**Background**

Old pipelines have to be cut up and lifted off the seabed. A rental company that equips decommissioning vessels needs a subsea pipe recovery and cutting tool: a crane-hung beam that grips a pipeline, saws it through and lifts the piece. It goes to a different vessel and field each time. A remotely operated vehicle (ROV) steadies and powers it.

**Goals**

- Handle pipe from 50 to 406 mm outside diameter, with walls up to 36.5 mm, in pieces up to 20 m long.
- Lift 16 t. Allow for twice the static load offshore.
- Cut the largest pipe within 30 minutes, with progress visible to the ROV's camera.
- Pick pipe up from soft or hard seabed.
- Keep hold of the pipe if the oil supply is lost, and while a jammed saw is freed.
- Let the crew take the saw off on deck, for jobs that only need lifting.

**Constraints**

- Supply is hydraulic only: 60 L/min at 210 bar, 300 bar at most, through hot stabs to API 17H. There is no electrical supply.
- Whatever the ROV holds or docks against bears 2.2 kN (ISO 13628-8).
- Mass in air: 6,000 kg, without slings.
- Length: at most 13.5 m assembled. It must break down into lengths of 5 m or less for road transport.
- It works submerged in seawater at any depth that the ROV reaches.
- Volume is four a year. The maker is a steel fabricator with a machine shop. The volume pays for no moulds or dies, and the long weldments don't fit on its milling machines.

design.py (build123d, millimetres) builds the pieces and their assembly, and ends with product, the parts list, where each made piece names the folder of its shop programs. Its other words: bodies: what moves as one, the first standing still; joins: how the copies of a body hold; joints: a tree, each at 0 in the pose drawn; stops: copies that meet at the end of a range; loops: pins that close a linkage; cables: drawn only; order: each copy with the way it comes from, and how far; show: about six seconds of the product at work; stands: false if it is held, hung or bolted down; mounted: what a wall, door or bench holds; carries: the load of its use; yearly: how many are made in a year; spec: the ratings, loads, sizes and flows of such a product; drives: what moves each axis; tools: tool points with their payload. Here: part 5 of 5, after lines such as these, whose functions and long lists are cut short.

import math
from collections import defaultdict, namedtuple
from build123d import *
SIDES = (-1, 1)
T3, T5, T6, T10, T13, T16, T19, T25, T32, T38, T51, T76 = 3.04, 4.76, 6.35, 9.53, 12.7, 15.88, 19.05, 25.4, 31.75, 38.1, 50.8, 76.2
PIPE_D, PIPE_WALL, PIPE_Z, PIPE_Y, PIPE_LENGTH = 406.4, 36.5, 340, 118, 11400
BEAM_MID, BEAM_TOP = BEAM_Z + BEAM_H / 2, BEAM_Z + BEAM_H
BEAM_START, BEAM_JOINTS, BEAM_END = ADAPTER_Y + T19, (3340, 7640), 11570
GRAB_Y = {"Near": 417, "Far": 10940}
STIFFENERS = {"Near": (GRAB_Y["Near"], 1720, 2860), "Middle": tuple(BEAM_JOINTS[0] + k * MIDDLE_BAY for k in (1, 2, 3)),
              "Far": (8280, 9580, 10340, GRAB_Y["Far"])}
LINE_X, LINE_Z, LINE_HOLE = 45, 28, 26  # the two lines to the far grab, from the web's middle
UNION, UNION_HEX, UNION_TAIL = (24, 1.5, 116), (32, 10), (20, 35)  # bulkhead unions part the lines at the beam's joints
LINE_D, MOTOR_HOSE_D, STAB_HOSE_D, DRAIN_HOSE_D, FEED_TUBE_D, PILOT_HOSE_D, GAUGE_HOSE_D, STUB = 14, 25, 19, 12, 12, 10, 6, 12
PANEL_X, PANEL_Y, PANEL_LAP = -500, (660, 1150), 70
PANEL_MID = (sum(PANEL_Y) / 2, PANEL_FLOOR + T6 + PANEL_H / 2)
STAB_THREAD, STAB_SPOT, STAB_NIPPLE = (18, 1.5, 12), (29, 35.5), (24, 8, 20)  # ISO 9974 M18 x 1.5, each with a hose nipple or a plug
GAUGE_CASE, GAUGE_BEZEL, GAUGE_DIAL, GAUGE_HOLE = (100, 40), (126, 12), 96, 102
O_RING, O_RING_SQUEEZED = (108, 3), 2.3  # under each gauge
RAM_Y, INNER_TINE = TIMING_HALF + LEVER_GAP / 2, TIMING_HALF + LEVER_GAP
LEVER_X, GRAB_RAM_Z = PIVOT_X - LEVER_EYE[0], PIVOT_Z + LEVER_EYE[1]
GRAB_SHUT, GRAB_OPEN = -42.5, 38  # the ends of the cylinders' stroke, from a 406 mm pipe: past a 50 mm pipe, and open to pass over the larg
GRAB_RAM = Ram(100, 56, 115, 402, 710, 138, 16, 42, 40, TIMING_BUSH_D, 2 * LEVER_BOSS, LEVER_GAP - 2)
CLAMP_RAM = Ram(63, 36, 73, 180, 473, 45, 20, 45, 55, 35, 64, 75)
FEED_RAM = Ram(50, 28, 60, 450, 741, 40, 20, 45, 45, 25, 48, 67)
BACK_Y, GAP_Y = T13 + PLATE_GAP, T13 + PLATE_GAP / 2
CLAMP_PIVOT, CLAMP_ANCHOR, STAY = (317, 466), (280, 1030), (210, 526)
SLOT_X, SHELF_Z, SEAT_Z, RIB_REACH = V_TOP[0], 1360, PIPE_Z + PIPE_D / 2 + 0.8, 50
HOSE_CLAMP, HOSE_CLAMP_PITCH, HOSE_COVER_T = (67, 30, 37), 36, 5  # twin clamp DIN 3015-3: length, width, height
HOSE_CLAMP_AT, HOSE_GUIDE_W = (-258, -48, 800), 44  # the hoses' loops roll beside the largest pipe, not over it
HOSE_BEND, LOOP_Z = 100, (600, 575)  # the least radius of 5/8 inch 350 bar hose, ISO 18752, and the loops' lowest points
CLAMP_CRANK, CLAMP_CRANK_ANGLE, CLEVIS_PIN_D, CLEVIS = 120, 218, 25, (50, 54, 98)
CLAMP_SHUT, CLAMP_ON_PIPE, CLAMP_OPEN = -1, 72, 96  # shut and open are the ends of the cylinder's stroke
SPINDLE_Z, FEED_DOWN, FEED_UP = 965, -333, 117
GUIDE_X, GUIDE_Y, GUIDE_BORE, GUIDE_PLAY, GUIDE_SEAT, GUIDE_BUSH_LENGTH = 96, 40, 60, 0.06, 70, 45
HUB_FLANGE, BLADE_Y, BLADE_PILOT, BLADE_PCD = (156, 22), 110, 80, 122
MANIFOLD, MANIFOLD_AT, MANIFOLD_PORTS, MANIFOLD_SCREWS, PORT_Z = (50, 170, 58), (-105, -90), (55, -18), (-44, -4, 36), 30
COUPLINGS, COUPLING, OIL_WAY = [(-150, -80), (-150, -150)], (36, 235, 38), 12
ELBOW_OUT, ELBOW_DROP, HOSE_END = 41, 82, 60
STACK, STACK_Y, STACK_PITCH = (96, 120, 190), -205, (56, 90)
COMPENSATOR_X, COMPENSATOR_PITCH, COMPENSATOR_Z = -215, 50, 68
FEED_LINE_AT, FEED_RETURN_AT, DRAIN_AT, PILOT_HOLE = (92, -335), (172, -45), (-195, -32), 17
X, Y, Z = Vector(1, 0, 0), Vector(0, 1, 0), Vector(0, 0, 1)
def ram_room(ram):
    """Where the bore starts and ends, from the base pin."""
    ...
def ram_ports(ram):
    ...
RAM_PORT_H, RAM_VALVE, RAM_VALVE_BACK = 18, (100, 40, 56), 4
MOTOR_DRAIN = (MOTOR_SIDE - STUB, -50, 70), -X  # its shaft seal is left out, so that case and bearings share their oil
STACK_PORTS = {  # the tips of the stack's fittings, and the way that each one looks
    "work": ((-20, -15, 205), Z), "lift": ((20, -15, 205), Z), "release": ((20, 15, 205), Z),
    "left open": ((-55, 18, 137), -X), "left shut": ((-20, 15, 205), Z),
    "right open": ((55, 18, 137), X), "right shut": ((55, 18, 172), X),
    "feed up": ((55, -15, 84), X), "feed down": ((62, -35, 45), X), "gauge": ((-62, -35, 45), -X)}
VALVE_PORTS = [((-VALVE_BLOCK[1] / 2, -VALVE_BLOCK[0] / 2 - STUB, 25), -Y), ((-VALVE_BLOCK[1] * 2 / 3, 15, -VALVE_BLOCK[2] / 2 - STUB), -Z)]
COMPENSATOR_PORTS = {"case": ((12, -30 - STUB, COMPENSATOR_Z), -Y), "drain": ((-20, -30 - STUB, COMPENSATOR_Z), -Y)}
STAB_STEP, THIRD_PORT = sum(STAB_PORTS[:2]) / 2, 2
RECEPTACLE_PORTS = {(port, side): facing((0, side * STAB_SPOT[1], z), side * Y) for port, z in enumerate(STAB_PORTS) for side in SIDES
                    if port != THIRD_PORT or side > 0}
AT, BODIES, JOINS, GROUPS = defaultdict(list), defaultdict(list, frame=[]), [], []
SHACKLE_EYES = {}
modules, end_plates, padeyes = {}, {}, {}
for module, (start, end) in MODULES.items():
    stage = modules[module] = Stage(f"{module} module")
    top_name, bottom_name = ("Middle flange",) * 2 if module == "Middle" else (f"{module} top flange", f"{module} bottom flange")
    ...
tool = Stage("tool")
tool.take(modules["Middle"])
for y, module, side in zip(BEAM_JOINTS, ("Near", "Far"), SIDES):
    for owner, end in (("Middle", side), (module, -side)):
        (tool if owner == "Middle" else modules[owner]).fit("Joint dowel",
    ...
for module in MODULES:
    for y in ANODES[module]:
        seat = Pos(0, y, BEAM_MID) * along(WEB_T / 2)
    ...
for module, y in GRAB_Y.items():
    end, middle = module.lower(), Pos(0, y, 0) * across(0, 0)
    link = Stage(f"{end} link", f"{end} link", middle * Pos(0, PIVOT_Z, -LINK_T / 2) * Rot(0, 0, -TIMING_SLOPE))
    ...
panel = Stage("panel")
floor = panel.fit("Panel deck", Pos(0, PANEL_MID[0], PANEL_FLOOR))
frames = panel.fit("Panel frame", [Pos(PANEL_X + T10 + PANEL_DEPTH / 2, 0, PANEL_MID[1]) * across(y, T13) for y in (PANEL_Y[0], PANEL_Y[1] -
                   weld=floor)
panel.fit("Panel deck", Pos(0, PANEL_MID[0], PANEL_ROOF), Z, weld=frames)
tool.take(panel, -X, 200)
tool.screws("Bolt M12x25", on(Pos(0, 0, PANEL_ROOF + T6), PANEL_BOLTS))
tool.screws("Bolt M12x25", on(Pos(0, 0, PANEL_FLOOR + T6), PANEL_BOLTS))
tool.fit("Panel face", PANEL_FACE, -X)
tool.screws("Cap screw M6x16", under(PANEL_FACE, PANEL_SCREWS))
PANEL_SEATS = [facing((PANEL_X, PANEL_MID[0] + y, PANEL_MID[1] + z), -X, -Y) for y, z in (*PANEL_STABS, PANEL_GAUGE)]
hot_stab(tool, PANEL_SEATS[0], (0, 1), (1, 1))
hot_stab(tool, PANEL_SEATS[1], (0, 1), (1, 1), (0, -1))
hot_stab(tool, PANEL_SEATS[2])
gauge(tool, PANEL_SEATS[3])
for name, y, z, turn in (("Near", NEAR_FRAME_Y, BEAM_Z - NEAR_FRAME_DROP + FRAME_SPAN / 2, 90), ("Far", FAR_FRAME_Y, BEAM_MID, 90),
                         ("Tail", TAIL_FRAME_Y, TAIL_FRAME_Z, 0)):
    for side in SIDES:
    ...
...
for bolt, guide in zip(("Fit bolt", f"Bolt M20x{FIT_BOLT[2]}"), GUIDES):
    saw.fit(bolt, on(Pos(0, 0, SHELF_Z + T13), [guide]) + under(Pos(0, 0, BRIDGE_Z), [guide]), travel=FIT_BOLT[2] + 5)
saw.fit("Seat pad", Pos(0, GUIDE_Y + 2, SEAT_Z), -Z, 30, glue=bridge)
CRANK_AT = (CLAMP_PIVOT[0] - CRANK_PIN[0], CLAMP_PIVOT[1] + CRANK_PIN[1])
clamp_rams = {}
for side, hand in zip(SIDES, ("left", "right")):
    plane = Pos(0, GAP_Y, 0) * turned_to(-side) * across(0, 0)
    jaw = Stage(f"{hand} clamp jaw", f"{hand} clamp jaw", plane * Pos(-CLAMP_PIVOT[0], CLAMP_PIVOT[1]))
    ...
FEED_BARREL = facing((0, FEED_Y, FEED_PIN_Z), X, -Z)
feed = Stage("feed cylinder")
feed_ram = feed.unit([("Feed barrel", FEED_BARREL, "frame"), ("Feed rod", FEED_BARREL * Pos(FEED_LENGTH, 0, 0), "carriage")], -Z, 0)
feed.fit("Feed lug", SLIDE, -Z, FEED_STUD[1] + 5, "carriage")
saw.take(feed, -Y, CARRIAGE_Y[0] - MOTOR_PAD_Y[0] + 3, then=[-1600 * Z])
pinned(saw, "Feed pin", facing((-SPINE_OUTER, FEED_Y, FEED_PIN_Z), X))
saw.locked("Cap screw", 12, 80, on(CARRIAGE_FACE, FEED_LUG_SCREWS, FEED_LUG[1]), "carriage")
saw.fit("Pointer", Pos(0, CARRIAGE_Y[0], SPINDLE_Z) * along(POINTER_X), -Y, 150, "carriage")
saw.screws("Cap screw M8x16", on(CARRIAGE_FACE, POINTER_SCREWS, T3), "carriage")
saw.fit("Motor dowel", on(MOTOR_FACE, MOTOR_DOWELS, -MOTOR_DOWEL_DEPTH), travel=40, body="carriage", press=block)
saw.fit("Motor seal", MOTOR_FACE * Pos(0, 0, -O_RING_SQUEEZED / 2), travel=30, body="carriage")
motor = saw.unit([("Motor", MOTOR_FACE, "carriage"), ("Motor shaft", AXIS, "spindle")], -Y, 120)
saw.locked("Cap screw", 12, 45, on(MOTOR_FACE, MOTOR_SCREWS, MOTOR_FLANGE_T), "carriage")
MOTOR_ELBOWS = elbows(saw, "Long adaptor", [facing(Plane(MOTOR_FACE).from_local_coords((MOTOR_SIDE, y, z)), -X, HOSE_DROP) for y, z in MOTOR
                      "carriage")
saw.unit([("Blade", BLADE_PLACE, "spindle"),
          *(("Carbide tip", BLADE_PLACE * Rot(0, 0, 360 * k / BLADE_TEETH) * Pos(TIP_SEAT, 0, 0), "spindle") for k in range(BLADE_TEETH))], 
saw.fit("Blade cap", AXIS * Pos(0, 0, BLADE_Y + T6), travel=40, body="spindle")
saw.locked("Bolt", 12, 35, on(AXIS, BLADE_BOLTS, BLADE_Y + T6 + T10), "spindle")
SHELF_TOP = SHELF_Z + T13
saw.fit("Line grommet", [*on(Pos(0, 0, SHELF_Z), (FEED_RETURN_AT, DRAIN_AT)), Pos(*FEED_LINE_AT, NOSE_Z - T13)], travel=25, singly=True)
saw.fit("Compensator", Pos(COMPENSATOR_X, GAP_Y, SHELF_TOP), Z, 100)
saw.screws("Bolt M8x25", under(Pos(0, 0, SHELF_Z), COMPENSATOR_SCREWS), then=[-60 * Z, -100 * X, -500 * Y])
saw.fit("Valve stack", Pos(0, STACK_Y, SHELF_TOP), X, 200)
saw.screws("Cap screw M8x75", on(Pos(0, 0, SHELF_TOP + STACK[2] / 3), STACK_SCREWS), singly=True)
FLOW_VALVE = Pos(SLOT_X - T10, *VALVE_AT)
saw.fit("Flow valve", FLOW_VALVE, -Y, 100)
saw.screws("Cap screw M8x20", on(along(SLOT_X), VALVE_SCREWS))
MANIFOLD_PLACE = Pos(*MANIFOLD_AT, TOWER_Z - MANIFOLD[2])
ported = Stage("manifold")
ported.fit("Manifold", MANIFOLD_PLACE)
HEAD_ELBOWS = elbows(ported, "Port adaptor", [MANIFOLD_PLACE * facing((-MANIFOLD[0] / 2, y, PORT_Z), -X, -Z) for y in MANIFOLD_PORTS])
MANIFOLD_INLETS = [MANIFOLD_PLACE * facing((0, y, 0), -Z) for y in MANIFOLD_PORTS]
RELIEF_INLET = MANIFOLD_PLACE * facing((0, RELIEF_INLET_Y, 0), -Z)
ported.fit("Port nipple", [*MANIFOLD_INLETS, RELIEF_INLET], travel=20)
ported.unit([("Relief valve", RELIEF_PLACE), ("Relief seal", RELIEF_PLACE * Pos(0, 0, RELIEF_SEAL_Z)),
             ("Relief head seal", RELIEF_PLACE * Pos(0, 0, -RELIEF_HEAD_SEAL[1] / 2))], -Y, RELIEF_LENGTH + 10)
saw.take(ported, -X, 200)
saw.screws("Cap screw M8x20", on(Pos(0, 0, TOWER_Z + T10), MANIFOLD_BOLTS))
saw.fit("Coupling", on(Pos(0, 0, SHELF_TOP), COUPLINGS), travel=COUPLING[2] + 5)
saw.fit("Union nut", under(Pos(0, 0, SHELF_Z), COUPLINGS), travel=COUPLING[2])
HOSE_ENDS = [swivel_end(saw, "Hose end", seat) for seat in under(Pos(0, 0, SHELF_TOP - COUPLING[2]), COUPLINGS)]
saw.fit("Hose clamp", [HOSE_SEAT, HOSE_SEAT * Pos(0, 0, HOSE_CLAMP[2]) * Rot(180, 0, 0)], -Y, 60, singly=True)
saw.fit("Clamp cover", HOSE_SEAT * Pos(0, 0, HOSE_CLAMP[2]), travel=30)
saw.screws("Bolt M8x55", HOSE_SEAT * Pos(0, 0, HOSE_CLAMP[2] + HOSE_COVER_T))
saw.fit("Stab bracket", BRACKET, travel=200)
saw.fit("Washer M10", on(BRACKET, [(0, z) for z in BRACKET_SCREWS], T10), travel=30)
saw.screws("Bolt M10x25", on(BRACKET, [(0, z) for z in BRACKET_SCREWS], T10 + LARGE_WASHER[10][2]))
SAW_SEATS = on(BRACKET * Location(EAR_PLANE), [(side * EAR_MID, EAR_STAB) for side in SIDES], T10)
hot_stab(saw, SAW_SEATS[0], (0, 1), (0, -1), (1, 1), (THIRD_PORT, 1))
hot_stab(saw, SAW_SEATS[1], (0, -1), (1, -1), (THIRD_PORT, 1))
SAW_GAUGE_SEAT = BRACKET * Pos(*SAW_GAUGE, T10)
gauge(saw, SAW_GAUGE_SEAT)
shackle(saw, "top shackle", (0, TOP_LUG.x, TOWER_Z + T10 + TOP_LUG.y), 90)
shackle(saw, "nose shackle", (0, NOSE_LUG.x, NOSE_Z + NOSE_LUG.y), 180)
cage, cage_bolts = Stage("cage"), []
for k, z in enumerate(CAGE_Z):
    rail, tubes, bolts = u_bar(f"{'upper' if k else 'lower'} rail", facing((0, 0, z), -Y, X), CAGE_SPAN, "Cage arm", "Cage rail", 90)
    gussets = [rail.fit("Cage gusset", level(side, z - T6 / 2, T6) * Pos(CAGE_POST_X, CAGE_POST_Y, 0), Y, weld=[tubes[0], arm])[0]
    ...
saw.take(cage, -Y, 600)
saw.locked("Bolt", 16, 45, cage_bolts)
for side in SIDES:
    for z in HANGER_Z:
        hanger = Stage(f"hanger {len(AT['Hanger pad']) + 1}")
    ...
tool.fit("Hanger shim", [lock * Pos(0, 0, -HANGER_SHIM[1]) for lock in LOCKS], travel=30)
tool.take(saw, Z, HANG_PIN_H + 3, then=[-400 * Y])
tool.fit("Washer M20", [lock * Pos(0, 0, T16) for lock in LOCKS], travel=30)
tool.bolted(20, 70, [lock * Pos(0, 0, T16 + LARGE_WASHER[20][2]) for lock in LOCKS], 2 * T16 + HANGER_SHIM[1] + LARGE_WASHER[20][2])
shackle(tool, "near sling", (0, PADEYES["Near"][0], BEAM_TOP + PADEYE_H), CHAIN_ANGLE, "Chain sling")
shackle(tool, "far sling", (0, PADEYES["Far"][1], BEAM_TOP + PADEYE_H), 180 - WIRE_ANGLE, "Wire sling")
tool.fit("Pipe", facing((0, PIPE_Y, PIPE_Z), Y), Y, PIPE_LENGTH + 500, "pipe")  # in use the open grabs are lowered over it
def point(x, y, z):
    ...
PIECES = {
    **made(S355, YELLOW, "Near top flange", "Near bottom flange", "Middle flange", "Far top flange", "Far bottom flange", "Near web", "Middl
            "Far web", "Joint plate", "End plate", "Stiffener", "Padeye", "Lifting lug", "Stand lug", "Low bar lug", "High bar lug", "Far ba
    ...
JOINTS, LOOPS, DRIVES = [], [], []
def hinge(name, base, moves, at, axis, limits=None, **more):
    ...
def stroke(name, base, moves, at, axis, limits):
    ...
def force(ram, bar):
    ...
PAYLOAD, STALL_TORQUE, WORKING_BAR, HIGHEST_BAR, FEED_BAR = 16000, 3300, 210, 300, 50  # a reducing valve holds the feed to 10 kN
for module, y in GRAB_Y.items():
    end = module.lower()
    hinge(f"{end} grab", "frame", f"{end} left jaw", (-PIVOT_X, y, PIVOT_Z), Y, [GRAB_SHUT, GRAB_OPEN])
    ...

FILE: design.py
for side, hand in zip(SIDES, ("left", "right")):
    barrel, ram = clamp_rams[hand]
    drawn = math.dist(CRANK_AT, CLAMP_ANCHOR)
    hinge(f"{hand} clamp", "frame", f"{hand} clamp jaw", (side * CLAMP_PIVOT[0], GAP_Y, CLAMP_PIVOT[1]), -side * Y, [CLAMP_SHUT, CLAMP_OPEN])
    hinge(f"{hand} clamp anchor", "frame", f"{hand} clamp barrel", (side * CLAMP_ANCHOR[0], GAP_Y, CLAMP_ANCHOR[1]), -side * Y, [-1, 5])
    stroke(f"{hand} clamp stroke", f"{hand} clamp barrel", f"{hand} clamp rod", (side * CLAMP_ANCHOR[0], GAP_Y, CLAMP_ANCHOR[1]), Plane(barrel).x_dir,
           [CLAMP_RAM.shortest + k * CLAMP_RAM.stroke - drawn for k in (0, 1)])
    LOOPS.append({"between": [f"{hand} clamp rod", f"{hand} clamp jaw"], "at": point(side * CRANK_AT[0], GAP_Y, CRANK_AT[1]), "axis": list(Y)})
    arm = 0.7 * CLAMP_CRANK / 1000  # the crank's arm is more than this on every pipe
    DRIVES.append({"joint": f"{hand} clamp", "by": ram, "rated": round(force(CLAMP_RAM, WORKING_BAR) * arm),
                   "peak": round(force(CLAMP_RAM, HIGHEST_BAR) * arm), "speed": 20, "brake": True})
stroke("feed", "frame", "carriage", (0, GUIDE_Y, SPINDLE_Z), Z, [FEED_DOWN, FEED_UP])
hinge("spindle", "carriage", "spindle", (0, BLADE_Y, SPINDLE_Z), Y)
for body, eye in SHACKLE_EYES.items():
    hinge(body, "frame", body, eye, X, slack=True)
JOINTS.append({"name": "pipe", "type": "slide", "on": "frame", "moves": "pipe", "at": point(0, PIPE_Y, PIPE_Z), "axis": list(Y),
               "range": [0, PIPE_LENGTH], "loose": True})
DRIVES += [{"joint": "feed", "by": feed_ram, "rated": round(force(FEED_RAM, FEED_BAR)),
            "peak": round(force(FEED_RAM, WORKING_BAR) * (1 - (FEED_RAM.rod / FEED_RAM.bore) ** 2)), "speed": 20, "brake": True},
           {"joint": "spindle", "by": motor, "rated": 2700, "peak": STALL_TORQUE, "speed": 360}]  # 1,000 cm3 at 60 L/min and 210 bar

# Supply: oil, 60 L/min at 210 bar (300 at most), from the ROV's valve pack through the hot stabs. There are no electrics and no encoders.
#   Saw, left stab, 60 L/min: manifold with cross-port relief, bulkhead couplings, blade motor.
#   Its third port drains the motor's case and the bearings to the ROV's tank, through the compensator and its 1 bar check.
#   With that port shut, oil that swells or comes up from depth goes back into the compensator, whose 5 bar relief guards the 10 bar shaft seal.
#   Saw, right stab, 8 L/min, three lines to the valve stack; the gauge reads the first:
#   "Work" shuts the clamp through its load-holding valves. From 195 bar the sequence valve passes it on, through the reducing and flow valves,
#   to the feed cylinder's cap end. The feed moves only while the ROV opens "lift" to tank, so the clamp can also be shut alone.
#   "Lift" reaches only the feed cylinder's rod end: it pulls a jammed blade with all its force, and the clamp stays shut.
#   "Release" alone pilots the clamp's valves and feeds its rod ends. The ROV gives it once the pointer shows the blade at home.
#   The clamp holds up 29 kN of the largest pipe at 195 bar and 32 kN at 210, friction aside; its valves relieve at 300 bar, which is 45 kN.
#   Panel, first stab, 30 L/min: near grab. Second stab, 30 L/min: far grab and gauge. The third receptacle parks a stab.
#   Stop: pulling a stab or stopping the ROV's pump stops its drives, and the load-holding valves keep grabs, clamp and feed where they are.
#   The stabs drawn are the blind ones; the ROV's live stabs take their place.
#   Every pressure hose is rated for 350 bar.
CABLES = []


def hose(d, *stops, finish="black rubber"):
    """Each stop is (point, way), or (point, way, body) where that isn't the frame."""
    CABLES.append({"d": d, "finish": finish, "through": [[body[0] if body else "frame", point(*at),
                                                          [round(v, 3) + 0 for v in Vector(way).normalized()]] for at, way, *body in stops]})


def mouth(place, at, way, body="frame"):
    """A point and a way that are given in a piece's own coordinates."""
    return Plane(place).from_local_coords(at), Plane(place).from_local_coords(way) - place.position, body


def into(at, way, body="frame"):
    return at, -Vector(way), body


def nipple_tip(place):
    return mouth(place, (0, 0, STAB_NIPPLE[2]), Z)


def stab_port(seat, port, side=1):
    return nipple_tip(seat * RECEPTACLE_PORTS[port, side])

def stack_port(name):
    return mouth(Pos(0, STACK_Y, SHELF_TOP), *STACK_PORTS[name])


def ram_port(place, ram, port, body="frame"):
    return mouth(place, (ram_ports(ram)[port], -ram.outer / 2 - RAM_PORT_H, 0), -Y, body)


def gauge_port(seat):
    return mouth(seat, (0, 0, O_RING_SQUEEZED - GAUGE_CASE[1] - STUB), -Z)


def motor_hose(start, side, low, end):
    x, (_, y, z) = HOSE_CLAMP_AT[0] + side * HOSE_CLAMP_PITCH / 2, HOSE_CLAMP_AT
    hose(MOTOR_HOSE_D, start, ((x, y, z + HOSE_CLAMP[1]), -Z), ((x, y, z - HOSE_CLAMP[1]), -Z), ((x, y - HOSE_BEND, low), -Y, "carriage"),
         ((x, y - 2 * HOSE_BEND, low + HOSE_BEND), Z, "carriage"), end)


def compensator_port(name):
    return mouth(Pos(COMPENSATOR_X, GAP_Y, SHELF_TOP), *COMPENSATOR_PORTS[name])


ELBOW_END = (ELBOW_DROP, 0, ELBOW_OUT), X
hose(STAB_HOSE_D, stab_port(SAW_SEATS[0], 0, -1), ((-118, -245, 1630), Y), ((-105, -70, 1790), (0, 0.4, 1)), into(*nipple_tip(MANIFOLD_INLETS[0])))
hose(STAB_HOSE_D, stab_port(SAW_SEATS[0], 1), into(*nipple_tip(MANIFOLD_INLETS[1])))
hose(STAB_HOSE_D, stab_port(SAW_SEATS[0], 0), into(*nipple_tip(RELIEF_INLET)))
for k, coupling in enumerate(COUPLINGS):
    hose(MOTOR_HOSE_D, mouth(HEAD_ELBOWS[k], *ELBOW_END), ((*coupling, SHELF_TOP + COUPLING[1]), -Z))
    motor_hose(mouth(HOSE_ENDS[k], (0, 0, HOSE_END), Z), -SIDES[k], LOOP_Z[k], into(*mouth(MOTOR_ELBOWS[k], *ELBOW_END, "carriage")))
hose(DRAIN_HOSE_D, compensator_port("case"), ((*DRAIN_AT, SHELF_TOP), -Z), ((*DRAIN_AT, 1100), -Z), ((-195, -42, 900), -Z),
     ((-215, -90, 735), -Y, "carriage"), ((-200, -140, 820), Z, "carriage"), into(*mouth(MOTOR_FACE, *MOTOR_DRAIN, "carriage")))
hose(DRAIN_HOSE_D, compensator_port("drain"), ((-220, -130, 1540), (0.1, -0.5, 1)), ((-225, -215, 1850), (0, -0.1, 1)),
     ((-172, -228, 1915), (1, -0.2, 0)), into(*stab_port(SAW_SEATS[0], THIRD_PORT)))
for k, name in enumerate(("work", "lift")):
    hose(PILOT_HOSE_D, stab_port(SAW_SEATS[1], k, -1), into(*stack_port(name)))
hose(PILOT_HOSE_D, stab_port(SAW_SEATS[1], THIRD_PORT), ((100, -215, 1895), (-0.6, 1, -0.4)), ((40, -175, 1760), (-0.3, 0, -1)),
     into(*stack_port("release")))
hose(GAUGE_HOSE_D, stack_port("gauge"), into(*gauge_port(SAW_GAUGE_SEAT)))
for s, hand in zip(SIDES, ("left", "right")):
    barrel = clamp_rams[hand][0]
    arch = ((s * 157, -107, 1690), s * X) if s < 0 else ((s * 170, -130, 1600), (s, 0.6, 0))
    hose(PILOT_HOSE_D, stack_port(f"{hand} shut"), arch, ((s * 290, -40, 1450), -Z), ((s * 300, -30, 1220), -Z),
         ((s * 385, 12, 1040), (s * 0.3, 0.5, -1)),
         into(*ram_port(barrel, CLAMP_RAM, 0, f"{hand} clamp barrel")), finish="#7f8a8c plastic")
    hose(PILOT_HOSE_D, stack_port(f"{hand} open"), ((s * 100, -115, 1510), Y), ((s * 170, -35, 1510), s * X), ((s * 390, -25, 1360), -Z),
         ((s * 410, -25, 1120), -Z), ((s * 435, GAP_Y, 860), -Z),
         into(*ram_port(barrel, CLAMP_RAM, 1, f"{hand} clamp barrel")))
# A loop in the tube lets the feed cylinder move on its pin
hose(PILOT_HOSE_D, stack_port("feed up"), ((100, -182, 1457), Y), ((55, -145, 1457), -X), into(*ram_port(FEED_BARREL, FEED_RAM, 1)),
     finish="stainless steel")
hose(FEED_TUBE_D, stack_port("feed down"), ((105, -288, 1410), -Y), ((*FEED_LINE_AT, 1350), -Z), ((*FEED_LINE_AT, 705), -Z),
     ((FEED_LINE_AT[0], -285, 655), Y),
     into(*mouth(FLOW_VALVE, *VALVE_PORTS[0])), finish="stainless steel")
hose(PILOT_HOSE_D, mouth(FLOW_VALVE, *VALVE_PORTS[1]), ((150, -75, 540), X), ((190, -70, 585), Z), ((*FEED_RETURN_AT, SHELF_Z), Z),
     ((130, -90, 1640), (-0.2, -0.2, 1)),
     ((60, -150, 1870), (-0.6, 0, 1)), into(*ram_port(FEED_BARREL, FEED_RAM, 0)))

VALVE_X, VALVE_Z = ram_room(GRAB_RAM)[0] - RAM_VALVE_BACK - LEVER_X, GRAB_RAM_Z + GRAB_RAM.outer / 2 + RAM_VALVE[1] / 2
for port, k in enumerate(SIDES):
    y, z = GRAB_Y["Near"] + RAM_Y + k * LINE_D * 0.6, 1255 - 35 * port
    hose(LINE_D, stab_port(PANEL_SEATS[0], port), ((PANEL_X + 85 + 45 * port, PANEL_Y[0], z), -Y), ((-440 + 30 * port, y, 1000), -Z),
         ((VALVE_X, y, VALVE_Z), X, "near barrels"))
    y, z = GRAB_Y["Far"] - RAM_Y + k * LINE_D * 0.6, BEAM_MID - k * LINE_Z
    tails = [((-LINE_X, joint - T51 + end, z), Y) for joint in BEAM_JOINTS for end in (-UNION_HEX[1] - UNION_TAIL[1], UNION[2] + UNION_TAIL[1])]
    hose(LINE_D, stab_port(PANEL_SEATS[1], port), ((-270, PANEL_MID[0] + 10, 1235 - 35 * port), X), ((-LINE_X, 1400, z), Y), tails[0])
    hose(LINE_D, tails[1], tails[2])
    hose(LINE_D, tails[3], ((-LINE_X, STIFFENERS["Far"][-2] + 30, z), Y),
         ((-330 + 30 * port, y - 60, z - 30), (-1, 0.6, -0.6)), ((-440 + 30 * port, y, 930), -Z), ((VALVE_X, y, VALVE_Z), X, "far barrels"))
    for module, y in GRAB_Y.items():
        x, reach = VALVE_X + RAM_VALVE[0] / 2 + k * 25, RAM_Y - RAM_VALVE[2] / 2
        hose(FEED_TUBE_D, *(((x, y + end * reach, VALVE_Z), Y, f"{module.lower()} barrels") for end in SIDES), finish="stainless steel")
hose(GAUGE_HOSE_D, stab_port(PANEL_SEATS[1], 0, -1), ((-428, 945, 1002), Y), ((-420, 985, 1070), Z), ((-410, 985, 1215), Z),
     into(*gauge_port(PANEL_SEATS[3])))

product = {
    "name": "Twin recovery and cutting system",
    "yearly": 4,
    "pieces": PIECES,
    "bodies": dict(BODIES),
    "joins": JOINS,
    "joints": JOINTS,
    "loops": LOOPS,
    "drives": DRIVES,
    "stops": [{"joint": "feed", "at": at, "between": feed_ram} for at in (FEED_DOWN, FEED_UP)],
    # Each grab carries half the load on its four tines together
    "tools": [{"on": tine, "at": point(0, y, PIPE_Z), "payload_kg": PAYLOAD / 2} for tine, y in zip(("Tine-1", "Tine-5"), GRAB_Y.values())],
    "cables": CABLES,
    "order": GROUPS + tool.steps,
    "show": [
        {"move": {"feed": FEED_UP, "near grab": GRAB_OPEN, "far grab": GRAB_OPEN, "left clamp": CLAMP_OPEN, "right clamp": CLAMP_OPEN},
         "seconds": 1.5},
        {"move": {"near grab": 0, "far grab": 0, "left clamp": CLAMP_ON_PIPE, "right clamp": CLAMP_ON_PIPE}, "seconds": 1.5},
        {"move": {"spindle": 900, "feed": FEED_DOWN}, "seconds": 2.5, "steady": True},
        {"move": {"spindle": 1260, "feed": FEED_UP}, "seconds": 1},
    ],
    "stands": False,
    "mounted": [padeyes["Near"][0], padeyes["Far"][1]],  # nothing is bolted down: a crane holds these through slings and shackles
    "carries": [{"on": [f"Tine-{k + 1}" for k in range(len(AT["Tine"]))], "newtons": round(PAYLOAD * 9.81)}],
    "spec": {
        "grams": 6000000,
        "size": [None, 12133, None],
        "loads": [{"joint": "spindle", "newton_metres": STALL_TORQUE}, {"joint": "feed", "newtons": round(force(FEED_RAM, FEED_BAR))},
                  {"in": "Manifold-1", "bar": HIGHEST_BAR}],
        "flows": [{"of": "oil", "bar": WORKING_BAR, "in": point(*mouth(MANIFOLD_PLACE, (0, y, 3), Z)[0]),
                   "out": point(*mouth(elbow, (ELBOW_DROP - 3, 0, ELBOW_OUT), X)[0]), "bore": 9} for y, elbow in zip(MANIFOLD_PORTS, HEAD_ELBOWS)],
    },
}
